We guard logistics yards and car parks at night, and I want our own patrol robot for the rounds. Think of a driverless electric four-wheeler that follows a taught route, watches all round, and lets the control room zoom in on something and talk to whoever is there. We'll run them ourselves and pay for every repair, so a site technician with hand tools has to be able to change a battery, a fuse or a scratched window. We need 100 a year. I'd like to build each one for about 25,000 dollars, with little money tied up in tooling.

The sites ask for this: at least 5 km/h, 8 hours on a charge, short ramps of up to 12 degrees both up and down, often wet, and dropped kerbs with a 25 mm lip. Gates are 1 m wide, the car park barriers hang at 2.1 m, and the bay at the dock is 1.6 m long. Our van's lift takes 200 kg. The zoom camera has to look over parked cars, so at least 1.5 m up. Everything electric has to be IP65 and work from -20 to +35 °C.

Our floor docks give 48 V DC through two sprung contacts, 80 mm between centres, that press up from below. One more thing: anyone must be able to stop the robot by hand, and it must then stay put, on a slope too, until one of us resets it with a key.

# The design

**What one night's round asks**

I size at the limit of 200 kg, 1,962 N. A 12 degree ramp takes 408 N, and 3% rolling resistance adds 58 N. A pothole I take as 3 g: 1.5 kN up at one wheel, with 1 kN sideways at the tread, which is what a grip of 0.7 can pass.

The kerb lip sets the wheel size. Pushing undriven front wheels of 412 mm over 25 mm takes 0.54 of their load, 533 N. Wheels of 300 mm would take 0.66, which wet paving may not give.

**Where the battery goes**

Two 12.8 V, 200 Ah lithium iron phosphate batteries hold 5.12 kWh, so 8 hours allow 640 W on average. The 12 V units add up to about 170 W. Driving on grass at 5% resistance takes about 98 N × 1.6 m/s / 0.7 = 220 W. Lead-acid at 35 Wh/kg would weigh 146 kg; these weigh 52 kg.

End to end the batteries would be 770 long, and there are only 583 between the front suspension's bulkhead and the plate under the mast. They stand side by side instead, 507 across, between the axles and with their middles 367 above the ground. That low mass is what steadies a tall mast.

**One driven axle, one steered axle**

Skid steering needs no linkage, but turning on the spot takes 0.7 × 1,962 × 0.46 / 0.664 = 951 N a side, or 196 N m on each side's wheels. It also scrubs tyres that the operator pays for. So the front wheels steer and the rear ones drive.

Two hub motors would need two controllers and two brakes. One 500 W motor on a bought 32:1 transaxle with a differential costs less. It gives 54 N m rated and 140 peak. The ramp needs 466 N × 0.206 m = 96 N m and the lip 110, both for short spells. The spring-applied brake gives 8 × 32 = 256 N m at the axle.

A 100:1 gearmotor turns a centre arm with two tie rods. Standing on dry asphalt, the wheels resist with about 0.7 × 490 N × 72 mm = 25 N m each; the lever comes from the tyre's 56 mm offset from its steering axis and from its width. That is 50 in all, the motor's whole peak; rolling, they need far less. The controller stops at 18 degrees and solid stops stand at 20.

**Wheels that follow the ground**

Each front wheel has two wishbones and a coil-over. The damper's 22 mm each way becomes about 41 at the wheel. Independent rear arms would need jointed half shafts, so the transaxle is bolted to one welded swing frame with two coil-overs, which gives about 30 each way. The frame only pitches; the front arms take up twisted ground.

The wishbones' ball joints have M16 shanks, because these carry the jolt in bending: 1.5 kN × 38 mm on a 14.2 mm core is about 200 MPa, and the sideways load adds about 40. Pivots are plain acetal bushes on stainless pins, which a technician can change without greasing anything.

**Frame and mast**

The frame is welded 6061 aluminium, since the same plates in steel weigh 2.9 times as much. Two 30 × 50 × 3 rails carry the batteries. They end on a 50 × 50 cross tube with a 5 mm wall, because the rails' ends try to push that box out of square.

The mast is a 120 × 3 tube on six M8 bolts. A person leaning on it with 300 N at 1.5 m puts 313 N m on its foot, which is 10 MPa in the tube, and a nominal 12 at its lowest cable port. Ten leads run inside it.

**Looking all round, and closer**

Six fixed cameras at 1.52 m, one every 60 degrees, look all round. The zoom camera sits above them at 1.75 m, where nothing blocks its pan. A slip ring lets it turn endlessly.

Each of its axes has a stepper and a 4:1 spur pair. Pan has 0.9 N m; bringing a 2 kg head to 120 degrees/s in 0.1 s takes about 0.12. Tilt has 0.3 N m against 0.06 from two felt rings, which stop rattle. The head is balanced on its axis and needs no brake.

**Dry electrics in a body that breathes**

Sealing the whole body means a joint about 3 m long round the hood, reopened at every battery change. Instead the shells only shed rain, and the electric units are sealed one by one. The fuse board has its own box with a gland for every lead. The mast, the panoramic head, the stereo unit and the intercom form one closed room with a membrane vent.

Two fans can then blow 80 m³/h through the body. At 130 W the air warms by 130 / (0.022 × 1.2 × 1,005) = 5 K. Their inlets lie behind the nose's bulkhead, between two bent cheeks that keep most of the tyres' spray off.

**Made a hundred at a time**

Injection moulds for shells this large would not pay back, so the four shells are formed from ASA sheet over simple tools and routed. That asks for draft, rounded edges and fixings that don't rely on wall thickness: sleeves carry the bolts' clamp past the plastic. Brackets are laser-cut and bent, arms are notched tube, hubs and pins are turned. Housings with windows and bosses are printed, in resin or nylon. Windows are flat laser-cut acrylic bedded in silicone, which can be cut to change them.

**Building it and opening it again**

The frame gets its suspension and axle first, then the tub, the battery tray and the mast. The equipment shelf goes in with its units in place, and the harness is clipped to it, followed by nose, guard, deck and head. Batteries, hood, horn and wheels come last.

For service the hood comes off after two latches, two screws and the horn's plug. The shelf leaves both batteries bare, so each lifts straight out after its own three leads and two clamp screws. The 12 V fuses lie under a lid with six screws. The horn's lead and those of the camera head have slack loops, so their covers lift before anything is unplugged.

**Check against the brief**

Three changes asked for below are not in the model that follows yet: the front wheels' brakes, the sealed cheeks of the zoom camera's yoke and a stronger steering gearmotor. All hold up its release.

- Speed 5 km/h: met, 75 rpm gives 5.8.
- 8 hours: met by the sum above, 390 W of the 640, to be tested on grass and at -20 °C, where the cells give less.
- 12 degrees up: the torque is met, 96 N m of the peak 140, but rated torque holds only 6 degrees. How long the motor bears that isn't shown, so its heating must be worked out for the longest ramp. The grip of 0.42 that it takes is to be tested on wet paving.
- 12 degrees down: missed. Only the rear wheels brake, and facing down they would need a grip of about 0.52. The limit is 8 degrees (0.32), and the robot refuses steeper descents. So each front wheel must get a spring-applied brake of at least 408 N × 0.206 m / 2 = 42 N m, at a price; with all four braked, the slope takes a grip of only 0.21. Whether such a brake fits into the 47 mm between the upright and the hub's flange must still be checked. The hand stop holds within the same limit if both rear tyres grip, since the differential shares the brake between them.
- 25 mm lip: met on dry paving, to be tested wet.
- Gate, barrier and bay: met. It is 800 wide, about 910 with the front wheels at full lock, 1,820 high and 1,400 long. At full lock that leaves 90 in the gates.
- 200 kg: open. The estimate is 181, which leaves 19 for the front brakes, the cheeks' seals and the stronger gearmotor, so the robot has to be weighed with them.
- Zoom camera above 1.5 m: met, 1.75.
- Taught route, and talking from the control room: open. The sensors, computers, router, intercom and horn are in the model, but their software must be written and proved, above all in stopping for people.
- IP65: missed in the zoom camera's yoke, as the tilt motor, its Hall switch and its driver sit in cheeks that only shed rain. Both cheeks must be sealed, and the seals' drag tested against the 0.24 N m that the felt rings leave of the tilt motor's 0.3. The power studs inside the body lie under rubber boots or covers. The drive motor with its brake and encoder, the antennas, both stop buttons, the key switch, and the side and rear ultrasonic sensors are bought to that rating, and the front brakes must be too. The sealed housings are designed for it, to be tested.
- -20 to +35 °C: to be tested. The cells take no charge below freezing, so 100 W pads warm them first. From -20 °C that takes nearly two hours (26 kg × 1 kJ/kg K × 25 K / 100 W).
- Dock: met in spacing, two 56 mm wide plates 80 apart. Their height must be matched to the reach of the dock's contacts, which the buyer has yet to give.
- Hand stop with key reset: met on slopes of up to 8 degrees, missed when facing down a steeper one. With a button on the tail alone, a person in front would have to walk round, so the nose has a second one on the same circuit, 536 above the ground.
- Changing batteries, fuses and windows with hand tools: met by layout, though a battery weighs 26 kg. That is too much to lift out at arm's length, so each site needs a small hand-cranked hoist, if the buyer agrees.
- 25,000 dollars: not costed, nor are the shells' tools; quotes must settle both before release. The single drive motor, formed shells, bent sheet and printed housings serve it.

Other weak spots: steering at a standstill has no torque in reserve, so it needs a stronger gearmotor, and a steady push of about 390 N at 1.5 m would tip the robot sideways. It could fall on someone. At 181 kg and pointing straight up or down a 12 degree ramp, it takes 1,776 N × 0.332 m × cos 12° / 1.5 m = 384 N, more than the 300 N lean. Standing across the ramp, with its centre of gravity about 0.4 m up, it takes only 1,776 N × (0.332 m × cos 12° − 0.4 m × sin 12°) / 1.5 m = 286 N, so the robot refuses routes that cross a ramp or turn on it. The front springs' give lowers all three pushes and must still be worked in. What push the robot has to stand is a question for the buyer; a higher one needs a wider track.

design.py (build123d, millimetres) builds the pieces and their assembly, and ends with product, the parts list, where each made piece names the folder of its shop programs. Its other words: bodies: what moves as one, the first standing still; joins: how the copies of a body hold; joints: a tree, each at 0 in the pose drawn; stops: copies that meet at the end of a range; loops: pins that close a linkage; couples: gears, screws, belts and cables; rolls: how it runs on the floor; springs: their two ends; cables: drawn only; order: each copy with the way it comes from, and how far; show: about six seconds of the product at work; along: threaded on before the wire is fixed; yearly: how many are made in a year; spec: the ratings, loads, sizes and flows of such a product; drives: what moves each axis; unit: two parts of one bought reducer or screw. Part 1 of 7:

FILE: design.py
"""Outdoor security patrol robot: rear-driven four-wheeler with a camera mast. The nose points to -y, its left is +x."""
import cmath
import math
import re
from functools import cache

from build123d import *


X, Y, Z = Vector(1, 0, 0), Vector(0, 1, 0), Vector(0, 0, 1)
SIDES = (1, -1)
ON_FLOOR = (Align.CENTER, Align.CENTER, Align.MIN)
CLEAR = {3: 3.4, 4: 4.5, 5: 5.5, 6: 6.6, 8: 9, 10: 11, 12: 13}  # clearance holes
PILOT = {2.2: 1.7, 2.9: 2.3}  # holes for thread-forming screws
LEAD_IN, CLINCH_HOLE, MAGNET_POCKET, WASHER_T = 0.5, {4: 5.4, 5: 6.4, 6: 8.7}, (6.1, 3), 1.6
LARGE_WASHERS = {3: (9, 0.8, 3.2), 5: (15, 1.2, 5.3), 8: (21, 4, 8.4), 12: (37, 3, 13)}  # ISO 7093, for M8 DIN 7349: outside, thickness, bore
SEAL_T, SEAL_GAP, NYLON_T = 2, 1.4, 0.5  # foam seals as cut and as squeezed, and sealing washers
GLANDS, GLAND_THREAD = {12: (15, 12, 16.7, 22, 6.5), 16: (19, 15.2, 21.2, 25, 10)}, 8  # cable glands EN 62444: across flats, neck, cap, height, bore
MAST_PORT_D, LEAD_HOLE_D, SIGHT_D = 30, 10, 14  # cable ways, and the clear middle of a black pane

# Wheels
WHEELBASE, TRACK, FRONT_Y = 920, 664, -412
TYRE_D, TYRE_W, TREAD_DEPTH, TREAD_PITCHES = 412, 130, 7, 48
RIM_SEAT_D, RIM_D, RIM_W, SPOKES = 203, 222, 86, 5
AXLE_Z, REAR_Y = TYRE_D / 2, FRONT_Y + WHEELBASE
WHEEL_FACE_X, WHEEL_PCD, WHEEL_PAD, HUB_PILOT_D = 352, 100, 12, 58
HUB_FLANGE_D, HUB_FLANGE_T, HUB_END_X = 124, 14, 358
FRONT_HUB_X, REAR_HUB_X, AXLE_END_X, AXLE_D = 304, 318, 382, 20

# Ball bearings 6204, 6004, 6803 and 6005: bore, outside, width, inner ring
HUB_BEARING, STEERING_BEARING, CAMERA_BEARING, AXLE_BEARING = (20, 47, 14, 28.6), (20, 42, 12, 27), (17, 26, 5, 19.9), (25, 47, 12, 32)

# Frame
RAIL_X, RAIL_W, RAIL_H, RAIL_Z, TUBE_WALL = 45, 30, 50, 178, 3
RAIL_TOP = RAIL_Z + RAIL_H
PLATE_T, SHEET_T, BEND_R, CROSS_W, CROSS_WALL = 6, 3, 4, 50, 5
PIVOT_SPAN, FORK_PLAY = 190, 0.4  # room between the bulkheads; what goes into a fork is so much shorter, and its bolts draw the cheeks in
BULKHEAD_FRONT_Y, BULKHEAD_REAR_Y = FRONT_Y - PIVOT_SPAN / 2, FRONT_Y + PIVOT_SPAN / 2
TOWER_Z, TOWER_T, TOWER_HALF = 338, 15, 100
CROSS_Y, SIDE_PLATE_X = 253, 140
MAST_PLATE_Z, MAST_PLATE_T, MAST_PLATE_Y = 440, 10, (272, 526)
DAMPER_BOSS_D, GUARD_POST_D, GUARD_BLOCK = 25, 16, (30, 100)
INSERT_D, INSERT_FLANGE, INSERT_PROUD, M10_BORE = 18, (24, 3), 0.1, 10.2  # steel inserts, wider than the pins and sleeves, so that no M10 bolt clamps aluminium
DAMPER_FORK_T, DAMPER_FORK_HALF, DAMPER_FORK_LEG, DAMPER_FORK_SCREW, FORK_BUSH_L = 25, 36, 14, 24, 16
NOSE_SCREWS = ((70, -333), (0, -333), (-70, -333), (50, -490), (-50, -490))
STUD_SLEEVE, STUD_SLEEVE_HOLE, MAST_SPACER, MAST_SPACER_HOLE = (14, 2.5), 14.5, (18, 10.5), 20  # they take the screws' clamp past the plastic tub
TRAY_GAP, FOAM_WASHER = 7, (30, 18, 10)  # they stand 5.5 clear even of the tub's unthinned sheet; foam washers, squeezed by 3, hold its floor down, whatever its wall

# Wishbones and steering: points are (x, z)
LOWER_PIVOT, UPPER_PIVOT = (75, 168), (85, 298)
KINGPIN_X, LOWER_BALL_Z, UPPER_BALL_Z = 276, 138, 274
PIVOT_TUBE_D, BUSH_D, BUSH_FLANGE, BUSH_L, PIN_D = 25, 20, 2.6, 22, 16
LEG_D, LEG_WALL, LEG_ROOT_Y, YOKE_T = 16, 2.5, 72, 25
LOWER_LEG, UPPER_LEG = (85, 24), (112, 42)  # where a leg meets its yoke: along the arm, and from its middle
ROD_ENDS = {12: dict(ball=28.6, eye=42, width=15, neck=15.5, half=16, shank=16, seat=38, reach=62),  # by their bore; the ball joints' shanks bear the wheel's load in bending
            8: dict(ball=18, eye=24, width=7, neck=11, half=10, shank=8, seat=24, reach=42)}
UPRIGHT_W, STEER_ARM_L, STEER_ARM_T = 30, 76, 10
TIE_INNER, TIE_OUTER, TIE_ROD_D = (18, 262), (252, 230), 12  # at these heights the toe stays within 0.7 degrees over the whole travel
TIE_Y = FRONT_Y + STEER_ARM_L
PITMAN_T, STEER_SPACER_L, STEER_HOUSING_D, STEER_FLANGE_D, STEER_FLANGE_T, STEER_PCD = 20, 15, 52, 84, 8, 72
PITMAN_Z = TIE_INNER[1] + ROD_ENDS[8]["half"]
PITMAN_FLANK = ((21, -22), (TIE_INNER[0] + 11, STEER_ARM_L - 8))
STEER_RANGE, STEER_STOP, STEER_STOP_D, STEER_SPINDLE_Z, STEER_MOTOR = 18, 20, 25, (247, 383), (62, 200)  # the controller's limit and the hard stop
ENCODER_STUB, ENCODER_CASE, ENCODER_HUB_D, ENCODER_SCREW_Z = (10, 229), (36, 190, 235), 16, 241  # the encoder hangs on a stub of the spindle: d and lower end; d, from and to
TETHER, TETHER_HOLE = (0.5, 20, 25, 214), 5.6  # its spring arms' thickness, width, reach and root; their holes float by 1.3, which takes up the welded frame
STEER_KEY, MOTOR_KEY, HUB_KEY, KEYSEAT, KEYWAY = (6, 16), (6, 28), (6, 28), 3.5, AXLE_D / 2 + 2.8  # keys DIN 6885 on shafts of 20: width, length

# Coil-overs
DAMPER_LOWER, DAMPER_L, DAMPER_LEAN, DAMPER_STROKE, EYE_W, EYE_D, EYE_SLEEVE_D = (181, 182), 258, 10, 22, 22, 28, 16
DAMPER_UPPER = (DAMPER_LOWER[0] - DAMPER_L * math.sin(math.radians(DAMPER_LEAN)), DAMPER_LOWER[1] + DAMPER_L * math.cos(math.radians(DAMPER_LEAN)))
SPRING_BORE, SPRING_CUP_D, SPRING_FITTED, SPRING_SEAT = 48, 64, 134, 98
FRONT_SPRING, REAR_SPRING = (7, 7, 164), (6, 6, 160)  # wire, active coils, free length: 630 and 360 N as fitted, which carry the body

# Rear swing frame and transaxle: points are (y, z)
SWING_PIVOT, SWING_PLATE_X, SWING_PLATE_T = (283, 157), 128, 8  # with the pivot so low, peak torque lets the dampers out by only 12 of their 22
REAR_DAMPER_X, REAR_DAMPER_LOWER, REAR_DAMPER_LEAN = 182, (448, 162), 7
REAR_DAMPER_UPPER = (REAR_DAMPER_LOWER[0] + DAMPER_L * math.sin(math.radians(REAR_DAMPER_LEAN)), REAR_DAMPER_LOWER[1] + DAMPER_L * math.cos(math.radians(REAR_DAMPER_LEAN)))
AXLE_TUBE_D, AXLE_FLANGE_T, AXLE_PCD, AXLE_BEARING_X = 44, 14, 72, 292
GEARBOX_X, MOTOR_L, MOTOR_D, BRAKE_L, ENCODER_L = (-118, -48), 130, 110, 26, 14
GEAR_RADII = (7, 42, 12, 64)  # motor pinion, countershaft wheel and pinion, ring gear: 32 to 1
COUNTER_ANGLE, MOTOR_ANGLE = 100, 168

# Batteries and equipment
BATTERY, BATTERY_X, BATTERY_Y = (195, 385, 250), 156, 36
STUD_Y, FOAM_FREE, LIP = (-144, BATTERY_Y, 216), 12, 22
SPINE_HALF, BATTERY_BAY, SHELF_FRONT, SHELF_REAR, MAST_NOTCH = 55, 405, (272, 300), (262, 430), (88, 287)  # the shelf leaves both batteries bare: its front's half widths; (x, y) of two corners
CLAMP_BAR, CLAMP_PITCH, SHELF_POST, SHELF_FLANGE_X, SILL_Z = (30, 10, 450), 428, (120, 412), 160, 528
HOOP_Y, HOOP_W, HOOP_T, HOOP_R, HOOP_GAP, HOOP_SCREWS = 96, 60, 5, 8, 40, (62, 36)
BOARD, BOARD_AT, BOARD_HOLES, BOARD_T = (190, 86), (-2, -295), (90, 76, 3, 2), 1.6
BOX, BOX_R, BOX_LID, BOX_RIM, BOARD_SEAT = (198, 104, 70), 5, (204, 124, 8), 6, 12  # the distribution board's sealed box; the width of its seal; the board's height in it
LID_HOLES, LID_BOSS, LID_SPIGOT_D, LID_PEG = (94, BOX[1], 3, 2), (16, 8), 8, (3, 47, -57)  # a peg's d, x and y
BOX_FEET, BOX_BOSS_D, BOX_INSERT, BOX_PEG = (80, BOARD_HOLES[1], 2, 2), 9, (4, 7), (6, 30, 0)  # the inserts' holes: d and depth
BOX_PORT_PITCH, BOX_PORT_Z, BOX_GLAND_HOLE, BOX_VENT = 22, 50, 12.5, (8, 26)  # the vent's d and height
FAN, FAN_PITCH, FAN_AT, FAN_FILTER, INLETS, OUTLETS = (92, 25), 82.5, (50, 418), (96, 10), (25, 30, 6), (14, 14, 20, 2)  # inlets: d, radius and count; the outlets' grid
SPRAY_EDGE, SPRAY_CHEEK = ((100, 352), (100, 426)), ((-312, 426), (-240, 364), (-235, 328), (-244, 320))  # the cheeks beside the fans' inlets: (x, z) of their bend, (y, z) of their free corners
CLIP_W, CLIP_T, CLIP_TAB, TRUNK_D, TAIL_LOOM_D, NOSE_LOOM_D, MAST_LOOM_D = 12, 1.5, 6, 32, 20, 6, 16  # P-clips, and the bundles in them
TRUNK_CLIP_Y, TAIL_CLIP, NOSE_CLIP, LOOM_BAR_Z, LOOM_SCREW_X, MAST_TIE_Z = [y - 26 for y in STUD_Y], (78, 412), (120, -420), 640, (30, 42), range(680, 1300, 190)
HORN_LOOP, HEAD_LOOP, LOOP_R, LOOP_RISE, LOOP_GAP = (0, -60, 650), (0, 48, 1425), 50, 40, 10  # service loops, on which the hood and the head's cap lift until their plugs are in reach
BULKHEAD_Y, LATCH_REACH, GNSS_Y = -355, 112, -442
PILLAR_FLATS, UNIT_POCKET, GLAND_HOLE, DECK_RAIL, TAIL_BRACKET, SONAR_BRACKET = 16, (14, 13), 16.5, (120, 36, 34), (176, 26, 22, 34), (160, (578, 640), 40)
BATTERY_STOP, CHIN_FLANGE, CHIN_SCREW, SPLASH_Z, DRAIN = (16, 10), (12, 70, 30), (45, 360), 460, (160, 200)

HOOD_WALL, DECK_WALL, NOSE_WALL, TUB_WALL = 3.5, 3.5, 4, 3.5
BONNET_Z, HUMP_Z, DECK_Z, TAIL_FLOOR_Z = 768, 773, 642, 482
RAIL_TAPE = (20, 150, 0.5)  # the tub lies on it between the sleeves, and does not chafe on the rails
TUB_FLOOR_Z = RAIL_TOP + RAIL_TAPE[2] + TUB_WALL
TRAY_Z = TUB_FLOOR_Z + TRAY_GAP
BATTERY_Z, STUD_SLEEVE_L = TRAY_Z + SHEET_T, TRAY_Z - RAIL_Z - TUBE_WALL
SHELF_Z = MAST_PLATE_Z + STUD_SLEEVE_L  # two more sleeves carry the shelf's rear end
SHELF_TOP = SHELF_Z + SHEET_T
LATCH_SEAL, LATCH_SEAL_FITTED = (32, 1.5), 1.2
LATCH, LATCH_D, SONAR_D, SONARS = (154, -451), 19, 22, ((34, 509), (-496, 521))  # inner sonar (x, z), outer (y, z)
SONAR_SEAT, TRANSDUCER, REAR_SONAR = (24, 26, 5), (14, 18), (55, 455)  # the seat's hole, flange and depth; the rear pair's (x, z)
ANTENNA, ANTENNA_D, BUTTON_D, CONTROLS, ISOLATOR = (55, 590), 12.5, 22.5, (66, 598), (76, 46, 36)  # stop button and key (x, z), with the isolator between them
NOSE_STOP = (110, 536)  # the second stop button's (x, z), under the sensor bar

# Sensor bar and lamps
BAR_SWEEP, BAR_WALL = 0.48, 3  # the bar falls back so much for each mm from the middle
BAR_SECTION = ((-573, 562), (-596, 602), (-601, 605), (-602, 610), (-615, 664), (-621, 667), (-640, 700), (-646, 703), (-655, 718))  # (y, z) at the middle
BAR_OUTLINE = ((0, 562), (174, 607), (181, 615), (182, 678), (132, 718))  # (x, z)
BAR_LEDGE = ((136, 664), (184, 679), (184, 650), (136, 650))  # (x, z): outside the lenses, the ledge over the windows sweeps up
BAR_BACK_Y, BAR_BACK, BAR_RIM = -495, ((157, 619), (157, 698), (132, 718)), 6  # the bar reaches back through the nose to a flat rim for its cover
BAR_SLANT = 38  # it is built at this angle, at which it fits the printer in one piece
BAR_COVER_SCREWS, BAR_GLAND_Z, BAR_VENT, HUB, HUB_Z = ((50, 627), (148, 628), (148, 686), (50, 710)), 692, (70, 660), (112, 24, 10), 650
BAR_WINDOW_Z, BAR_WINDOW_X, BAR_WINDOW, LASER_X, LASER_WINDOW = 638, (35, 143), (42, 33), 89, (28, 20)
BAR_LENS, LENS_WINDOW, PANE_T, PANE_SUNK = (125, -600, 694), (24,), 2, 3
CAMERA_BOARD, CAMERA_HOLES, SEAT_D, SEAT_L = 32, 13.5, 35, 22
LAMP_AT, LAMP_TOE, POD_H, LAMP = (325, -444, 553), 20, 74, (58, 46, 30)
POD_HEAD, POD_CORNER, POD_STEP, POD_ROOT = (84, 46), 11, 3, (2, 9)  # the head's width and depth; the stalk is lower by the step, above and below; its root is so much stouter, so far
POD_PLAN = ((30, -10), (30, -46), (-2, -112), (-74, -48), (-56, -12), (-46, -10))  # the stalk: (outward, forward) from the lamp's face

# Guard
SKID_Y, SKID_Z, SKID_HALF = -561, (183, 273), (81, 91)
SKID_FOLD, SKID_TUCK, SKID_LEGS, GUARD_SCREW, GUARD_BOLT_Z = 38, 8, (53, 42, 150), (51, 15), 250
SHIELD_AT, SHIELD_LEAN, SHIELD_FOLD, SHIELD_WING = (0, -582, 373), 18, 46, ((0, 0), (60, 14), (108, -28))
CONTACT_BLOCK, CONTACT_PLATE, CONTACT_X, CONTACT_SINK = (152, 110, 12), (56, 90, 5), 40, 11.3
CONTACT_PITCH, CONTACT_SLOT, CONTACT_SLEEVE, RING_LUG, BOOT = 56, 36, (10, 2), (10, 1, 6, 17), (20, 16)  # the lug's eye, thickness, barrel and reach

# Mast and head
MAST_Y, MAST_D, MAST_TOP, MAST_FOOT_T, MAST_PCD = 420, 120, 1333, 8, 160
MAST_FOOT_Z, MAST_FLOOR_Z = MAST_PLATE_Z + MAST_SPACER[1], MAST_PLATE_Z + TUB_WALL
SLEEVE_D, SLEEVE_Z, COLLAR_R, MAST_WALL, MAST_CAP_T, MAST_ENTRY_Z = 127, 1067, 72, 3, 10, 560
MAST_LEADS = dict(head=7, head_power=4, camera=5, camera_power=3, intercom=4, intercom_power=3, positioning=2.5, laser=2.5, left_stereo=2.5, right_stereo=2.5)  # their d
ENTRY_PLUG, ENTRY_FLANGE, ENTRY_SPREAD = (32, 10), (38, 2), 1.5  # their grommet's free d and length, and its flange; in it they lie so much further apart than in the loom
MAST_PLAY, RING_SLIT = 2, 2  # the extruded tube strays by 0.6 on its diameter: what slides over it has play, or is slit
STEREO_Z, STEREO_Y, STEREO_BACK, STEREO_HALF, STEREO_BASE, STEREO_FACE, STEREO_COLLAR_Z = 1280, -108, 88, 114, 126, (172, 56), 1200
STEREO_SEAL_Z = (1245, 1319)  # O-rings on the mast below and above the cable port
FASCIA_POSTS, FASCIA_POST_L = (146, 36), 30  # the fascia is screwed from behind, once its boards are plugged in
INTERCOM_Z, INTERCOM = 923, (104, 118, 44)
CALL_BUTTON_D, BOOT_HOLE = 16, 18
PRINT_WALL, COVER_WALL = 3, 2.5  # of printed pieces that carry others, and of those that only cover
BOWL_RIM_Z, BOWL_R, BAND_Z, BAND_R, CAP_TOP = 1494, (91, 116.5), 1448, 120, 1629
BOWL_TONGUE = ((41, BOWL_RIM_Z), (21, 1522))  # (x, z): the rim rises behind the cap's notch
BOWL_VENT = (8, 74)  # its d, and how far from the mast's axis
PANORAMA_Z, PANORAMA_R, POSITIONING_Z, HEAD_WINDOW, BEACON_Z, BEACONS, BEACON_LENS = 1520, 114, 1476, (32,), 1549, 12, (16, 9)
CARRIER_R, CARRIER_Z, CARRIER_SCREW_R, BEACON_BOARD, BEACON_BOARD_Z, BEACON_SCREW_R = 89, 1498, 98, (150, 200), 1543, 86
HORN_PIVOT, HORN_TILT, HORN_MOUTH, HORN_L, HORN_HALF = (0, 165, 938), 7, (298, 216), 303, 46
HORN_FLARE = ((0, 1, 1), (0.12, 0.9, 0.91), (0.28, 0.68, 0.76), (0.48, 0.5, 0.64), (0.62, 0.44, 0.6))  # share of the length back from the mouth, of its width and height
HORN_THROAT, PEDESTAL_TOP = HORN_L * (1 - HORN_FLARE[-1][0]), 868
BOWL_FLOOR, BOWL_RIBS, BAND_SCREW_Z, COLLAR_SEAL, BOWL_SEAL, BASE_SEAL = 10, 8, 1470, (120, 4), (99, 2), (155, 2)  # O-rings: bore, cord
PEDESTAL_SCREWS, HORN_LEAD_Y, PEDESTAL_FOOT_T, FORK_SCREWS = ((26, 14), (30, 106)), 50, 10, ((28, 50), (28, 76))

# Pan-tilt camera
PTZ_R, BASE_TOP, TILT_Z, HEAD_HALF, HEAD_FACE, HEAD_SPLIT, ZOOM_WINDOW = 74, 1646, 1747, 38, 68, 22, (48,)
CHIN_R, CHIN_DROP, INFRARED_AT, INFRARED_LAMP = 50, 64, ((-18, 40), (0, 44), (18, 40)), (12, 7)  # the lamps' (x, z) from the tilt axis, and their size
GEAR_MODULE, WHEEL_TEETH, PINION_TEETH, BACKLASH = 1, 68, 17, 0.05
GEAR_CENTRES = GEAR_MODULE * (WHEEL_TEETH + PINION_TEETH) / 2
GEAR_FACE, WHEEL_L, PINION_L, HOME_R = 6, 14, 13, 25
PAN_BEARING_Z, PAN_PLATE_Z, PAN_POST_R, PAN_FLANGE_Z, BASE_SCREW_R = 1620, 1600, 46, 1652, 66
CHEEK_X, SLOT_FLOOR_Z, FLAT_STEPPER, CAP_SCREW, HEAD_SCREWS = HEAD_HALF + 1, 1668, (50, 11.4, 41), (48, 32, 35), (28, -42)
CAP_X, CHEEK_ARCH_R, WEIR_R, TILT_SEAL, TILT_SEAL_X = CHEEK_X + PRINT_WALL, 56, 65, (19, 2), 35.4
MESH_SLIDE, MOTOR_SCREW_SINK, DRAG_RING = 0.6, 1.4, (36, 30, 1.5)  # the tilt motor slides so far each way; felt rings, squeezed to 1, drag the head with 0.06 N m
AXLE_BORE, AXLE_PLUG, AXLE_LEADS = 10, (11, 8), (-2.4, 1.7)  # the plugs' free d and length; (y, z) at which two leads leave the right axle
TILT_RANGE, TILT_PIN, TILT_PIN_R, TILT_PIN_ANGLE = (-15, 92), (5, 16), 28, 102  # a pin in the gear wheel ends the upward range
ZOOM_BLOCK, ZOOM_Y, ZOOM_Z, ZOOM_SOCKET, ZOOM_LEAD = (44, 78, 66), -9, -7, (-8, 22), (-14, 22)  # it sits where the head balances on its axis
HEAD_BACK, CHASSIS_HALF, CHASSIS_FRONT, HEAT_SINK, SINK_Z, FINS = 57, 33, -41, (54, 46, 18), -8, 8  # the chassis leads the lamps' and the camera's heat out behind
STEPPER_DRIVER, LAMP_DRIVER, ROTOR_D, SPINDLE_BORE = (30, 22, 10), (22, 16, 8), 8, 12


def at(origin, z=Z, x=None):
    """A place with its z, and optionally its x, along the given ways."""
    return Location(Plane(tuple(Vector(origin)), x_dir=x and tuple(Vector(x)), z_dir=tuple(Vector(z))))


def pair(*places, flat=False):
    """The places on the left, then their mirror images for a piece that is symmetric in its y (flat: in its z)."""
    flip = lambda v: Vector(-v.X, v.Y, v.Z)
    return [*places, *(at(flip(p.origin), flip(p.z_dir) * (-1 if flat else 1), flip(p.x_dir)) for p in map(Plane, places))]


def polar(radius, angle, z=0):
    return Vector(radius * math.cos(math.radians(angle)), radius * math.sin(math.radians(angle)), z)


def ring(radius, count, start=0, z=0, way=Z):
    """Places on a bolt circle."""
    return [at(polar(radius, start + 360 * k / count, z), way) for k in range(count)]


def radial(radius, angle, z):
    """A place that looks outward from the z axis, with its y up."""
    return at(polar(radius, angle, z), polar(1, angle), polar(1, angle + 90))


def within(frame, places):
    """Places of the product in the coordinates of the piece that stands at frame."""
    return [frame.inverse() * p for p in places]


def lifted(places, by):
    return [p * Pos(0, 0, by) for p in places]


def symmetric(half):
    """An outline from its half at x >= 0."""
    return [*half, *((-x, y) for x, y in reversed(half) if x)]


def outline(points, radius=0, plane=Plane.XY, inset=0):
    """A polygon as a sketch, with its corners rounded, and drawn in by inset."""
    with BuildSketch(plane) as sketch:
        with BuildLine():
            if radius:
                FilletPolyline(*points, radius=radius, close=True)
            else:
                Polyline(*points, close=True)
        make_face()
        if inset:
            offset(amount=-inset)
    return sketch.sketch


def pad(width, height, radius, plane=Plane.XY):
    """A rounded rectangle as a sketch."""
    with BuildSketch(plane) as sketch:
        RectangleRounded(width, height, radius)
    return sketch.sketch


def boss(places, d, height, mode=Mode.ADD):
    """Cylinders that rise from the places."""
    with Locations(*places):
        Cylinder(d / 2, height, align=ON_FLOOR, mode=mode)


def bore(places, d, depth, above=0):
    """Holes that sink into the places, and start so far above them."""
    boss(lifted(places, -depth), d, depth + above, Mode.SUBTRACT)


def block(low, high, mode=Mode.ADD):
    """A box between two opposite corners."""
    with Locations((Vector(low) + Vector(high)) / 2):
        Box(*(abs(v) for v in Vector(high) - Vector(low)), mode=mode)


def spin(profile, mode=Mode.ADD):
    """Revolves a closed (radius, z) profile about z."""
    revolve(outline(profile, plane=Plane.XZ), Axis.Z, mode=mode)


def stepped(steps, way=1, lead=LEAD_IN):
    """The (radius, z) line of a shaft (way 1) or bore (-1) from z0, d1, z1, d2, z2 ..., with a lead-in on each free corner."""
    zs, radii, line = steps[::2], [d / 2 for d in steps[1::2]], []
    for k, r in enumerate(radii):
        free = [r and (not 0 <= n < len(radii) or way * (r - radii[n]) > lead) for n in (k - 1, k + 1)]
        line += [(r - way * lead, zs[k]), (r, zs[k] + lead)] if free[0] and lead else [(r, zs[k])]
        line += [(r, zs[k + 1] - lead), (r - way * lead, zs[k + 1])] if free[1] and lead else [(r, zs[k + 1])]
    return line


def turn(outside, inside=None, lead=LEAD_IN):
    """Adds a turned body from its outer and inner steps."""
    spin(stepped(outside, 1, lead) + stepped(inside or (outside[0], 0, outside[-1]), -1, lead)[::-1])


def plate(points, t, radius=0):
    """Adds a plate whose middle plane is z = 0."""
    extrude(outline(points, radius), t / 2, both=True)


def slot(place, width, length, depth, mode=Mode.SUBTRACT):
    """A keyseat along the place's x that sinks into it."""
    with BuildSketch(Plane(place)) as sketch:
        SlotOverall(length, width)
    extrude(sketch.sketch, -depth, mode=mode)


def facing(y):
    """The place of a plate across the robot: its x and y are the robot's x and z."""
    return at((0, y, 0), -Y, X)


def sideways(x):
    """The place of a plate along the robot: its x and y are the robot's y and z."""
    return at((x, 0, 0), X, Y)


def flipped(places, depth=0):
    """The places so far below, looking the other way."""
    return [p * Pos(0, 0, -depth) * Rot(180, 0, 0) for p in places]


def hinge_of(plane, a, b, angle):
    """The edge a to b of a sheet, with y pointing away from the sheet, and the axis about which it is bent."""
    start, end = plane.from_local_coords(a), plane.from_local_coords(b)
    return at((start + end) / 2, plane.z_dir, start - end), Pos(0, 0, SHEET_T + BEND_R if angle > 0 else -BEND_R)


def folded(plane, a, b, angle):
    """The plane behind a bend along a to b of the sheet that lies on plane, to the left of that line."""
    edge, hinge = hinge_of(plane, a, b, angle)
    return Plane(edge * hinge * Rot(angle, 0, 0) * hinge.inverse())


def flange(plane, a, b, angle, length, taper=0, points=None):
    """Adds a bend and the flange behind it, tapered or of the given outline; returns the flange's plane."""
    (edge, hinge), face, half = hinge_of(plane, a, b, angle), folded(plane, a, b, angle), math.dist(a, b) / 2
    section = outline([(-half, 0), (half, 0), (half, SHEET_T), (-half, SHEET_T)], plane=Plane(edge * Plane.XZ.location))
    revolve(section, Axis((edge * hinge).position, face.x_dir * math.copysign(1, angle)), abs(angle))
    extrude(outline(points or symmetric([(half, 0), (half - taper, length)]), plane=face), SHEET_T, dir=face.z_dir)
    return face


def facet(corners, inside):
    """The plane through three corners, facing away from inside."""
    a, b, c = map(Vector, corners)
    normal = (b - a).cross(c - a).normalized()
    return Plane(a, z_dir=normal if normal.dot(a - Vector(inside)) > 0 else -normal)


def on_facet(plane, start, way):
    """The place where a line meets a plane, with its x level."""
    start, way = Vector(start), Vector(way)
    return at(start + way * ((plane.origin - start).dot(plane.z_dir) / way.dot(plane.z_dir)), plane.z_dir, Z.cross(plane.z_dir))


def level(z):
    return (0, 0, z), (1, 0, z), (0, 1, z)


def across(y0, z0, y1, z1):
    return (0, y0, z0), (1, y0, z0), (0, y1, z1)


def along(x0, z0, x1, z1):
    return (x0, 0, z0), (x0, 1, z0), (x1, 0, z1)


@cache
def faceted(inside, radius, facets):
    """A block cut down to the facets less their edge radius; one that lies on the middle is symmetric."""
    planes = [facet(f, inside) for f in facets]
    if not inside[0]:
        planes += [facet([(-x, y, z) for x, y, z in f], inside) for f, p in zip(facets, planes) if abs(p.z_dir.X) > 1e-6]
    with BuildPart() as core:
        with Locations(inside):
            Box(2400, 2400, 2400)
        for plane in planes:
            split(bisect_by=plane.offset(-radius), keep=Keep.BOTTOM)
    return core.part


@cache
def skin(masses, inset=0):
    """The solid body of a shell, from its rounded masses; with inset, the room inside it."""
    with BuildPart() as body:
        for inside, radius, blend, facets in masses:
            rounded = offset(faceted(inside, radius, facets), radius - inset, kind=Kind.ARC, mode=Mode.PRIVATE)
            add([rounded, rounded.mirror(Plane.YZ)] if inside[0] else rounded)
            if blend:
                fillet(body.edges(Select.NEW), blend + inset)
    return body.part


def beyond_rim(rim, z):
    """What lies between a rim, given as (y, z) from the side, and the level z."""
    with BuildPart() as body:
        extrude(outline([*rim, (rim[-1][0], z), (rim[0][0], z)], plane=Plane.YZ), 440, both=True)
    return body.part


def bundled(sizes):
    """Where each cable lies in a round bundle: the thickest first, each as near the middle as there is room."""
    spiral, spots = [cmath.rect(0.2 * math.sqrt(n), 2.4 * n) for n in range(8000)], {}
    for k in sorted(sizes, key=sizes.get, reverse=True):
        spots[k] = next(p for p in spiral if all(abs(p - q) >= (sizes[k] + sizes[n]) / 2 for n, q in spots.items()))
    middle = [sum(end(part(p) + s * sizes[k] / 2 for k, p in spots.items()) for end, s in ((min, -1), (max, 1))) / 2 for part in (lambda p: p.real, lambda p: p.imag)]
    return {k: Pos(p.real - middle[0], p.imag - middle[1]) for k, p in spots.items()}


def gear_outline(teeth):
    """An involute spur gear of 20 degrees, with a tooth on +x."""
    pitch = GEAR_MODULE * teeth / 2
    base, root, tip = pitch * math.cos(math.radians(20)), pitch - 1.25 * GEAR_MODULE, pitch + GEAR_MODULE
    involute = lambda r: math.tan(math.acos(base / r)) - math.acos(base / r)
    half = lambda r: math.degrees((math.pi * GEAR_MODULE / 2 - BACKLASH) / (2 * pitch) + involute(pitch) - involute(max(r, base)))
    radii = (root, (max(root, base) + pitch) / 2, tip)
    with BuildSketch() as sketch:
        with BuildLine():
            for k in range(teeth):
                rising, falling = ([polar(r, 360 * k / teeth + s * half(r)) for r in radii] for s in (-1, 1))
                ThreePointArc(*rising)
                Line(rising[-1], falling[-1])
                ThreePointArc(*falling[::-1])
                Line(falling[0], polar(root, 360 * (k + 1) / teeth - half(root)))
        make_face()
    return sketch.sketch


# The shells' masses: a point inside, the radius of the edges, that of the blend into the masses before it, and three corners of each facet.
HOOD = (
    ((0, 0, 680), 12, 0, (  # hump
        level(HUMP_Z), level(560), across(318, 773, 329, 650), across(-310, 773, -370, 740), across(-340, 500, -335, 773),
        ((208, -316, 773), (220, 185, 773), (280, 0, 597)), ((190, -316, 773), (202, 185, 773), (231, 185, 742)),
        ((220, 185, 773), (100, 318, 773), (268, 172, 612)))),
    ((0, 100, 520), 10, 7, (  # wings over the rear deck
        level(430), level(680), across(-200, 500, -200, 600), across(336, 646, 334, 670),
        ((390, -165, 488), (364, 190, 522), (388, -165, 511)), ((364, 190, 522), (135, 336, 646), (363, 189, 540)),
        ((388, -165, 510), (362, 190, 544), (305, 0, 592)), ((305, 0, 592), (362, 190, 544), (135, 334, 664)),
        ((386, -165, 488), (300, -300, 488), (370, -150, 540)))),
    ((0, -400, 650), 14, 7, (  # bonnet and shoulders
        level(BONNET_Z), level(440), across(60, 500, 60, 600),
        ((0, -672, 720), (134, -602, 720), (0, -670, 742)), ((0, -670, 741), (132, -601, 741), (0, -604, 768)),
        ((134, -602, 720), (188, -543, 683), (132, -600, 742)), ((188, -543, 683), (256, -405, 672), (392, -202, 501)),
        ((186, -543, 704), (253, -405, 696), (232, -340, 768)),
        ((253, -405, 696), (388, -202, 524), (228, -330, 768)), ((228, -330, 768), (388, -165, 511), (292, 0, 597)),
        ((389, -165, 488), (363, 190, 522), (387, -165, 511)))),
    ((0, -500, 775), 8, 7, (  # boss over the satellite antenna
        level(787), level(745), across(-440, 787, -390, 768), across(-370, 745, -372, 770),
        ((0, -582, 787), (38, -562, 787), (0, -630, 757)), ((38, -562, 787), (44, -440, 787), (80, -500, 768)),
        ((0, -628, 750), (90, -581, 750), (0, -627, 760)), along(100, 745, 99, 760))),
)
HOOD_RIM = ((-760, 720), (-602, 720), (-543, 683), (-405, 672), (-202, 501), (-165, 488), (190, 522), (334, 646), (420, 646))
HOOD_OUTLINE = ((0, -670.5), (131.5, -602), (185.5, -544), (255.5, -403.5), (389.5, -204), (388, -168), (363, 189), (135, 334.5))

TAIL, DECK_SLOPE = across(717, 556, 622, DECK_Z), ((398, -125, 481), (357, 378, 533), (150, 545, 642))
DECK = (
    ((0, 300, 520), 10, 0, (
        level(DECK_Z), level(420), across(-200, 459, -198, 490), across(720, 523, 717, 556), TAIL,
        ((400, -125, 459), (360, 378, 500), (398, -125, 481)), DECK_SLOPE,
        ((360, 378, 500), (150, 700, 523), (357, 376, 533)), ((357, 376, 534), (149, 697, 556), (150, 560, 646)))),
)
DECK_RIM = ((-260, 480), (-152, 480), (-125, 459), (385, 500), (780, 528))
DECK_OUTLINE = ((140, 300), (290, 205), (310, -146), (400.5, -146), (359, 377.5), (136.5, 718.5))  # open under the hood, so that the batteries lift straight out

NOSE_SIDE, NOSE_FLANK = ((221, -530, 486), (238, -405, 672), (377, -215, 484)), ((377, -215, 484), (380, -165, 484), (378, -215, 440))
NOSE_UNDER = ((0, -585, 418), (222, -530, 487), (325, -280, 506))
NOSE_SNOUT = ((0, -570, 543), (0, -608, 481), (214, -540, 510))
NOSE_BROW = ((0, -570, 543), (212, -481, 543), (0, -570, 600))
SUNK_SIDE, SUNK_FLANK, SUNK_UNDER = (tuple((x - 0.8, y, z + 0.6) for x, y, z in f) for f in (NOSE_SIDE, NOSE_FLANK, NOSE_UNDER))
NOSE_CHIN = ((0, -581, 418), (119, -539, 449), (0, -557, 330))
NOSE_END_Y, CHIN_END_Y, APRON_Z = -165, -365, 450
NOSE = (
    ((0, -300, 600), 9, 0, (NOSE_SIDE, NOSE_FLANK, NOSE_UNDER, NOSE_BROW, across(-570, 700, -100, 735), across(-115, 0, -115, 1))),
    ((0, -450, 520), 9, 7, (SUNK_SIDE, SUNK_UNDER, NOSE_SNOUT, ((0, -608, 481), (214, -540, 510), (0, -585, 418)), level(640), across(-400, 0, -400, 1))),
    ((0, -200, 500), 9, 6, (  # wheel arches
        SUNK_SIDE, SUNK_FLANK, ((330, -304, 509), (379, -212, APRON_Z), (212, CHIN_END_Y + 3, APRON_Z)),
        across(-420, 400, -420, 500), across(-420, 560, -100, 565), across(-420, 410, -100, 380), across(-80, 0, -80, 1))),
    ((0, -300, 420), 9, 7, (  # step behind the chin
        across(CHIN_END_Y - NOSE_WALL, 0, CHIN_END_Y - NOSE_WALL, 1), ((216, -370, 0), (216, -370, 1), (234, -170, 0)),
        across(-370, 240, -170, 226), level(600), across(-45, 0, -45, 1))),
    ((0, -420, 420), 9, 7, (  # cheeks over the springs
        ((122, -520, 454), (200, -448, 478), (116, -504, 339)), ((202, -448, 478), (208, -345, 478), (196, -440, 368)),
        across(-530, 290, -200, 270), across(-530, 400, -530, 500), level(540), across(-300, 0, -300, 1))),
    ((0, -450, 420), 9, 5, (  # chin
        NOSE_CHIN, ((119, -539, 449), (128, -505, 449), (113, -512, 339)),
        across(-570, 312, -200, 290), level(505), across(-410, 0, -380, 1))),
)
NOSE_OUTLINE = ((0, 333), (199, 367), (204, APRON_Z), (405, APRON_Z), (386, 502), (246, 682), (160, 682), (160, 616))

TUB_FRONT, TUB_PANEL, PONTOON_Z = across(-210, 228, -244, 450), ((378, -60, 330), (358, 185, 330), (384, -60, 450)), 182
TUB_FLARE, TUB_BACK = across(-212, 350, -328, 450), across(535, MAST_PLATE_Z, 560, TAIL_FLOOR_Z)
TUB = (
    ((0, 400, 480), 12, 0, (level(MAST_PLATE_Z), level(525), along(160, 440, 180, 482), TUB_BACK, across(150, 0, 150, 1))),
    ((0, 400, 530), 10, 7, (  # tray under the rear deck
        level(TAIL_FLOOR_Z), level(700), across(132, 482, 130, 520), across(709, 520, 711, 556), across(650, 482, 709, 522),
        ((369, 130, 482), (349, 378, 482), (351, 378, 512)), ((349, 374, 482), (143, 690, 482), (351, 375, 512)),
        ((349, 374, 503), (143, 690, 524), (120, 640, 482)))),
    ((0, 0, 300), 14, 6, (level(TUB_FLOOR_Z - TUB_WALL), level(625), along(150, 228, 160, 450), TUB_FRONT, across(244, 228, 259, 450))),
    ((220, 0, 300), 14, 6, (  # pontoons beside the rails
        level(PONTOON_Z), level(660), along(70, 182, 65, 232), across(-207, 182, -247, 450), across(243, 182, 261, 450),
        ((195, -195, 182), (195, -220, 450), (340, -125, 182)), ((355, -170, 250), (370, -60, 250), (365, -170, 450)),
        ((370, -60, 250), (350, 185, 250), (380, -60, 450)), ((370, -60, 250), (350, 185, 250), (332, 0, 182)))),
    ((0, -160, 450), 12, 6, (  # flare into the wheel arches
        level(300), level(590), TUB_FLARE, across(-70, 0, -70, 1),
        ((206, -332, 450), (360, -206, 450), (358, -200, 380)), ((206, -336, 450), (360, -204, 385), (200, -207, 350)),
        ((352, -170, 250), (367, -60, 250), (362, -170, 450)))),
    ((0, 50, 420), 10, 0, (  # raised side panels
        level(580), level(290), across(-62, 330, -68, 450), across(225, 330, 226, 450),
        TUB_PANEL, ((379, -60, 338), (359, 185, 338), (370, -60, 322)),
        ((375, -14, 338), (381, -26, 450), (368, -26, 338)), ((358, 200, 338), (362, 206, 450), (349, 212, 338)))),
)
TUB_RIM = ((-520, 460), (780, 536))

HOOD_TRIM = outline(symmetric(HOOD_OUTLINE), 14)
DECK_TRIM = outline(symmetric(DECK_OUTLINE), 12) - Pos(0, MAST_Y) * Circle(MAST_D / 2 + 1.5)
NOSE_TRIM = outline(symmetric(NOSE_OUTLINE), 12, Plane.XZ.offset(-NOSE_END_Y))
SIDE_PLANE, SUNK_PLANE, SNOUT_PLANE, BROW_PLANE, CHIN_PLANE = (facet(f, (0, -300, 520)) for f in (NOSE_SIDE, SUNK_SIDE, NOSE_SNOUT, NOSE_BROW, NOSE_CHIN))
CHIN_FIXINGS = pair(on_facet(CHIN_PLANE, (CHIN_SCREW[0], 0, CHIN_SCREW[1]), Y))
SONAR_SEATS = [at(p.origin, p.z_dir, Z.cross(p.z_dir)) for p in map(Plane, pair(on_facet(SNOUT_PLANE, (SONARS[0][0], 0, SONARS[0][1]), Y)))]
SONAR_BEAM = Pos(0, -2.5, 2) * Rot(90 - SNOUT_PLANE.z_dir.get_angle(Z), 0, 0)  # in its seat, the transducer looks level along the road
SIDE_SONARS = pair(on_facet(SUNK_PLANE, (0, *SONARS[1]), X))
REAR_SONARS = pair(at((REAR_SONAR[0], SONAR_BRACKET[1][1] + BEND_R + SHEET_T, REAR_SONAR[1]), Y, X))
POD_FIXINGS = pair(*(on_facet(SIDE_PLANE, (0, -392, LAMP_AT[2] + rise), X) for rise in (-20, 20)))
POD_LEADS = pair(on_facet(SIDE_PLANE, (0, -392, LAMP_AT[2]), X))
BAR_FIXINGS = pair(*(on_facet(BROW_PLANE, (x, 0, z), Y) for x, z in ((45, 598), (172, 650))))
LATCH_PLACES = pair(Pos(*LATCH, BONNET_Z))
PEDESTAL_FIXINGS = [p for spot in PEDESTAL_SCREWS for p in pair(Pos(*spot, HUMP_Z))]
HORN_LEAD = Pos(0, HORN_LEAD_Y, HUMP_Z)
MAST = Pos(0, MAST_Y, 0)
COLLAR_FIXINGS = [MAST * p for p in ring(COLLAR_R, 3, 90, DECK_Z)]
ANTENNA_PLACES = pair(Pos(*ANTENNA, DECK_Z))
STOP_PLACE, ISOLATOR_PLACE, KEY_PLACE = (on_facet(facet(TAIL, (0, 300, 520)), (s * CONTROLS[0], 0, CONTROLS[1]), Y) for s in (1, 0, -1))
NOSE_STOP_PLACE = on_facet(SNOUT_PLANE, (NOSE_STOP[0], 0, NOSE_STOP[1]), Y)
STUD_PLACES, POST_PLACES = pair(*(Pos(RAIL_X, y, 0) for y in STUD_Y)), pair(Pos(*SHELF_POST, 0))
MAST_FIXINGS = [MAST * p for p in ring(MAST_PCD / 2, 6, 0, MAST_FLOOR_Z)]
GLAND_PLACES = [Pos(x, 298, MAST_FLOOR_Z) for x in (-60, -20, 20, 60)]
DRAINS = [*pair(Pos(*DRAIN, PONTOON_Z + TUB_WALL)), MAST * Pos(0, 0, MAST_FLOOR_Z)]
FRONT_GLANDS = [on_facet(facet(TUB_FRONT, (0, 0, 300)), (x, 0, 290), Y) for x in (-32, 0, 32)]
FAN_SEATS = pair(on_facet(facet(TUB_FLARE, (0, -160, 450)), (FAN_AT[0], 0, FAN_AT[1]), Y))  # the inlets lie behind the nose's bulkhead, between its cheeks
FAN_CORNERS = GridLocations(FAN_PITCH, FAN_PITCH, 2, 2).locations
FAN_FIXINGS = [seat * p for seat in FAN_SEATS for p in FAN_CORNERS]
AIR_OUTLETS = [on_facet(facet(TUB_BACK, (0, 400, 480)), (0, 0, (MAST_PLATE_Z + TAIL_FLOOR_Z) / 2), Y) * p for p in GridLocations(*OUTLETS).locations]

# The deck's wings are screwed to a rail on each side panel of the tub, and its tail to the tub's floor by a strut behind the controls
PANEL_PLANE, SLOPE_PLANE = facet(TUB_PANEL, (0, 50, 420)), facet(DECK_SLOPE, (0, 300, 520))
RAIL_WAY = SLOPE_PLANE.z_dir.cross(PANEL_PLANE.z_dir)
RAIL_FOLD = on_facet(SLOPE_PLANE.offset(-DECK_WALL - SHEET_T - BEND_R), on_facet(PANEL_PLANE.offset(-TUB_WALL - SHEET_T - BEND_R), (0, 55, 490), X).position, PANEL_PLANE.z_dir.cross(RAIL_WAY))
DECK_RAILS = pair(at(RAIL_FOLD.position + SLOPE_PLANE.z_dir * BEND_R, SLOPE_PLANE.z_dir, RAIL_WAY.cross(SLOPE_PLANE.z_dir)))
DECK_FIXINGS = [rail * Pos(-20, s * (DECK_RAIL[0] / 2 - 18), SHEET_T + DECK_WALL) for rail in DECK_RAILS for s in SIDES]
TAIL_SEAT, TAIL_SLOPE = ISOLATOR_PLACE * Pos(0, 0, -DECK_WALL - SHEET_T), 90 - Plane(ISOLATOR_PLACE).z_dir.get_angle(Z)
TAIL_EDGE = [(s * TAIL_BRACKET[0] / 2, -TAIL_BRACKET[1]) for s in (-1, 1)]


def tail_foot(length):
    """The plane of the tail bracket's foot, behind a strut of that length."""
    return folded(folded(Plane(TAIL_SEAT), *TAIL_EDGE, -90), *((s * TAIL_BRACKET[0] / 2, length) for s in SIDES), -TAIL_SLOPE)


TAIL_STRUT_L = (tail_foot(0).origin.Z - SHEET_T - TUB_WALL - TAIL_FLOOR_Z) / math.sin(math.radians(TAIL_SLOPE))
TAIL_FIXINGS = [tail_foot(TAIL_STRUT_L).location * Pos(s * 30, TAIL_BRACKET[3] / 2 + 2, SHEET_T + TUB_WALL) for s in SIDES]
TAIL_LEADS = flipped(pair(Pos(112, 598, TAIL_FLOOR_Z)))


def make_hood():
    with BuildPart() as hood:
        add(skin(HOOD))
        add(skin(HOOD, HOOD_WALL), mode=Mode.SUBTRACT)
        add(beyond_rim(HOOD_RIM, 390), mode=Mode.SUBTRACT)
        extrude(HOOD_TRIM, 800, dir=Z, mode=Mode.INTERSECT)
        bore(LATCH_PLACES, LATCH_D, 8)
        bore(PEDESTAL_FIXINGS, CLEAR[6], 8)
        bore([HORN_LEAD], GLAND_HOLE, 8)
    return hood.part

def make_rear_deck():
    with BuildPart() as deck:
        add(skin(DECK))
        add(skin(DECK, DECK_WALL), mode=Mode.SUBTRACT)
        add(beyond_rim(DECK_RIM, 390), mode=Mode.SUBTRACT)
        extrude(DECK_TRIM, 800, dir=Z, mode=Mode.INTERSECT)
        bore(COLLAR_FIXINGS + DECK_FIXINGS, CLEAR[5], 8)
        bore(ANTENNA_PLACES, ANTENNA_D, 8)
        bore([STOP_PLACE, ISOLATOR_PLACE, KEY_PLACE], BUTTON_D, 8, 1)
    return deck.part


def make_nose():
    with BuildPart() as nose:
        add(skin(NOSE))
        add(skin(NOSE, NOSE_WALL), mode=Mode.SUBTRACT)
        extrude(NOSE_TRIM, 500, dir=-Y, mode=Mode.INTERSECT)
        bore(SONAR_SEATS, SONAR_SEAT[0], 8, 1)
        bore(SIDE_SONARS, SONAR_D, 8, 1)
        bore([NOSE_STOP_PLACE], BUTTON_D, 8, 1)
        bore(POD_FIXINGS + CHIN_FIXINGS, CLEAR[5], 8, 1)
        bore(POD_LEADS, LEAD_HOLE_D, 8, 1)
        bore(BAR_FIXINGS, CLEAR[4], 8, 1)
    return nose.part


def make_lower_body():
    with BuildPart() as tub:
        add(skin(TUB))
        add(skin(TUB, TUB_WALL), mode=Mode.SUBTRACT)
        add(beyond_rim(TUB_RIM, 700), mode=Mode.SUBTRACT)
        bore(lifted(STUD_PLACES, TUB_FLOOR_Z) + lifted(POST_PLACES, MAST_FLOOR_Z), STUD_SLEEVE_HOLE, 8)
        bore(MAST_FIXINGS, MAST_SPACER_HOLE, 8)
        bore(DRAINS, CLEAR[8], 8)
        bore(GLAND_PLACES + FRONT_GLANDS, GLAND_HOLE, 8)
        bore(TAIL_FIXINGS, CLEAR[5], 8)
        bore(TAIL_LEADS + AIR_OUTLETS, LEAD_HOLE_D, 8, 1)
        bore([seat * p for seat in FAN_SEATS for p in ring(*INLETS[1:])], INLETS[0], 8)
        bore(FAN_FIXINGS, CLEAR[4], 8)
    return tub.part


# Where every copy stands. A screw's or nut's z points out of the work; of a pair, the left one comes first.
PLACES = {name: [Location()] for name in ("Hood", "Rear deck", "Nose", "Lower body")}


def arm_frame(pivot, ball_z):
    """A left wishbone's place, with x toward its ball joint, and its length."""
    reach = Vector(KINGPIN_X - pivot[0], 0, ball_z - pivot[1])
    return at((pivot[0], FRONT_Y, pivot[1]), reach.cross(Y), reach), reach.length


def both_ends(middles, length):
    """The two ends of tubes of that length, looking outward."""
    return [p * Rot(angle, 0, 0) * Pos(0, 0, length / 2) for p in middles for angle in (0, 180)]


def leg_frame(leg, side=1):
    """A leg's place in its wishbone, with z along the tube."""
    inward = LEG_ROOT_Y - leg[1]
    return at((0, side * LEG_ROOT_Y, 0), (leg[0], -side * inward, 0), (inward, side * leg[0], 0))


(LOWER_ARM, LOWER_L), (UPPER_ARM, UPPER_L) = arm_frame(LOWER_PIVOT, LOWER_BALL_Z), arm_frame(UPPER_PIVOT, UPPER_BALL_Z)
BALL, TIE_END = ROD_ENDS[12], ROD_ENDS[8]
BALL_JOINTS = [arm * Pos(length, 0, 0) for arm, length in ((LOWER_ARM, LOWER_L), (UPPER_ARM, UPPER_L))]
BALL_BOLTS = [at((KINGPIN_X, FRONT_Y, z), way * Z) for z, way in ((LOWER_BALL_Z, -1), (UPPER_BALL_Z, 1))]
PIVOTS = pair(*(at((x, FRONT_Y, z), Y, X) for x, z in (LOWER_PIVOT, UPPER_PIVOT)))
SWING = at((0, *SWING_PIVOT), X, Y)
PIVOT_TUBE_L, SWING_TUBE_L = PIVOT_SPAN - 6, 2 * SIDE_PLATE_X - 6
UPRIGHT_Z = (LOWER_BALL_Z + BALL["half"], UPPER_BALL_Z - BALL["half"])
FRONT_AXLE, REAR_AXLE = (at((0, y, AXLE_Z), X, Y) for y in (FRONT_Y, REAR_Y))
WHEEL_AXES = pair(FRONT_AXLE, REAR_AXLE)
TIE_POINTS = [Vector(x, TIE_Y, z) for x, z in (TIE_INNER, TIE_OUTER)]
TIE_WAY = TIE_POINTS[1] - TIE_POINTS[0]
TIE_ENDS = [at(point, TIE_WAY.cross(Y), TIE_WAY * side) for point, side in zip(TIE_POINTS, (-1, 1))]
TIE_BALLS = [at(point, Z * side) for point, side in zip(TIE_POINTS, (-1, 1))]
STEER = Pos(0, FRONT_Y, 0)
STEER_FACE_Z = TOWER_Z + STEER_FLANGE_T
STEER_BEARING_Z = (PITMAN_Z + PITMAN_T + STEER_SPACER_L, STEER_FACE_Z - STEERING_BEARING[2])
STEER_KEYS = [(at((0, STEERING_BEARING[0] / 2, z), Y, Z), key) for z, key in ((PITMAN_Z + PITMAN_T / 2 + 1, STEER_KEY), (STEER_SPINDLE_Z[1] - MOTOR_KEY[1] / 2 - 2.5, MOTOR_KEY))]
ENCODER_FLAT = (Y, ENCODER_STUB[0] / 2 - 0.5, ENCODER_SCREW_Z - 2.5, ENCODER_SCREW_Z + 2.5)  # way, distance from the axis, from, to
ENCODER_SET_SCREW, ENCODER_FIXINGS = at((0, ENCODER_FLAT[1] + 4, ENCODER_SCREW_Z), Y, Z), flipped([STEER * Pos(s * RAIL_X, 0, RAIL_Z - TETHER[0]) for s in SIDES])
FLANK_WAY = Vector(PITMAN_FLANK[1]) - Vector(PITMAN_FLANK[0])
STEER_STOP_AT = (Vector(PITMAN_FLANK[0]) + 0.75 * FLANK_WAY + FLANK_WAY.cross(Z).normalized() * STEER_STOP_D / 2).rotate(Axis.Z, -STEER_STOP)
FRONT_DAMPER = Pos(DAMPER_LOWER[0], FRONT_Y, DAMPER_LOWER[1]) * Rot(0, -DAMPER_LEAN, 0)
REAR_DAMPER = Pos(REAR_DAMPER_X, *REAR_DAMPER_LOWER) * Rot(-REAR_DAMPER_LEAN, 0, 0) * Rot(0, 0, 90)
DAMPERS = pair(FRONT_DAMPER, REAR_DAMPER)
FRONT_EYES = [at((x, FRONT_Y, z), -Y, X) for x, z in (DAMPER_LOWER, DAMPER_UPPER)]
REAR_EYES = [at((REAR_DAMPER_X, y, z), X, Y) for y, z in (REAR_DAMPER_LOWER, REAR_DAMPER_UPPER)]
PIVOT_SEATS = both_ends(PIVOTS, PIVOT_SPAN + 2 * PLATE_T) + both_ends([SWING], 2 * (SIDE_PLATE_X + PLATE_T))
DAMPER_FORK_FIXINGS = pair(*(at((SIDE_PLATE_X, REAR_DAMPER_UPPER[0] + s * DAMPER_FORK_SCREW, REAR_DAMPER_UPPER[1]), -X, Y) for s in SIDES))
LUG_EYE = (LOWER_ARM.inverse() * FRONT_DAMPER).position
LUG_Y, LUG_H = (EYE_W + FORK_PLAY + PLATE_T) / 2, LUG_EYE.Z - YOKE_T / 2
FRONT_GRIPS = (LUG_Y + PLATE_T / 2, LUG_Y + PLATE_T / 2 + INSERT_FLANGE[1])  # half of what the lower and the upper bolt clamp
SKID = at((0, SKID_Y, 0), Y, -X)
SKID_TOP = folded(Plane.XY, (SKID_HALF[1], SKID_Z[1]), (-SKID_HALF[1], SKID_Z[1]), SKID_FOLD)
SKID_CHIN = folded(Plane.XY, (-SKID_HALF[0], SKID_Z[0]), (SKID_HALF[0], SKID_Z[0]), SKID_TUCK)
SKID_SOLE_EDGE = ((CONTACT_BLOCK[0] / 2, SKID_LEGS[1]), (-CONTACT_BLOCK[0] / 2, SKID_LEGS[1]))
SKID_SOLE = folded(SKID_CHIN, *SKID_SOLE_EDGE, 90 - SKID_TUCK)
SHIELD_CREASE = Pos(SHIELD_AT) * at((0, 0, 0), Y, -X) * Rot(-SHIELD_LEAN, 0, 0)
SHIELD = SHIELD_CREASE * Pos(0, 0, SHEET_T + BEND_R) * Rot(0, -SHIELD_FOLD / 2, 0) * Pos(0, 0, -SHEET_T - BEND_R)
CONTACTS = flipped([SKID * SKID_SOLE.location * Pos(0, SKID_LEGS[2] - CONTACT_BLOCK[1] / 2, 0)])[0]
CONTACT_SCREWS = [CONTACTS * Pos(s * CONTACT_X, y, CONTACT_BLOCK[2] + CONTACT_PLATE[2]) for s in SIDES for y in (-CONTACT_PITCH / 2, CONTACT_PITCH / 2)]
CONTACT_STUDS = flipped(CONTACT_SCREWS, CONTACT_BLOCK[2] + CONTACT_PLATE[2])  # of each plate, the rear one takes the lead
BLOCK_SCREWS = [CONTACTS * Pos(0, y, CONTACT_BLOCK[2]) for y in (-38, 38)]
GUARD_SCREWS = flipped([SKID * SKID_CHIN.location * Pos(s * GUARD_SCREW[0], GUARD_SCREW[1], 0) for s in SIDES])
BULKHEAD_FACE = Plane(facing(BULKHEAD_FRONT_Y - PLATE_T))
GUARD_AXIS = at((0, BULKHEAD_FACE.origin.Y - GUARD_BLOCK[0] / 2, GUARD_BOLT_Z), X, Y)
GUARD_EAR_X = (GUARD_BLOCK[1] + FORK_PLAY + PLATE_T) / 2
AXLE_BOLTS = [REAR_AXLE * Pos(polar(AXLE_PCD / 2, angle, SWING_PLATE_X + SWING_PLATE_T)) for angle in (90, 180, 270)]
WHEEL_BOLTS = ring(WHEEL_PCD / 2, 4, 45, WHEEL_FACE_X + WHEEL_PAD)

PLACES.update({
    "Rail": [at((s * RAIL_X, BULKHEAD_FRONT_Y, RAIL_Z + RAIL_H / 2), Y, X) for s in SIDES],
    "Cross tube": [at((0, CROSS_Y + CROSS_W / 2, RAIL_Z + RAIL_H / 2), X, Y)],
    "Front bulkhead": [facing(BULKHEAD_FRONT_Y - PLATE_T / 2)],
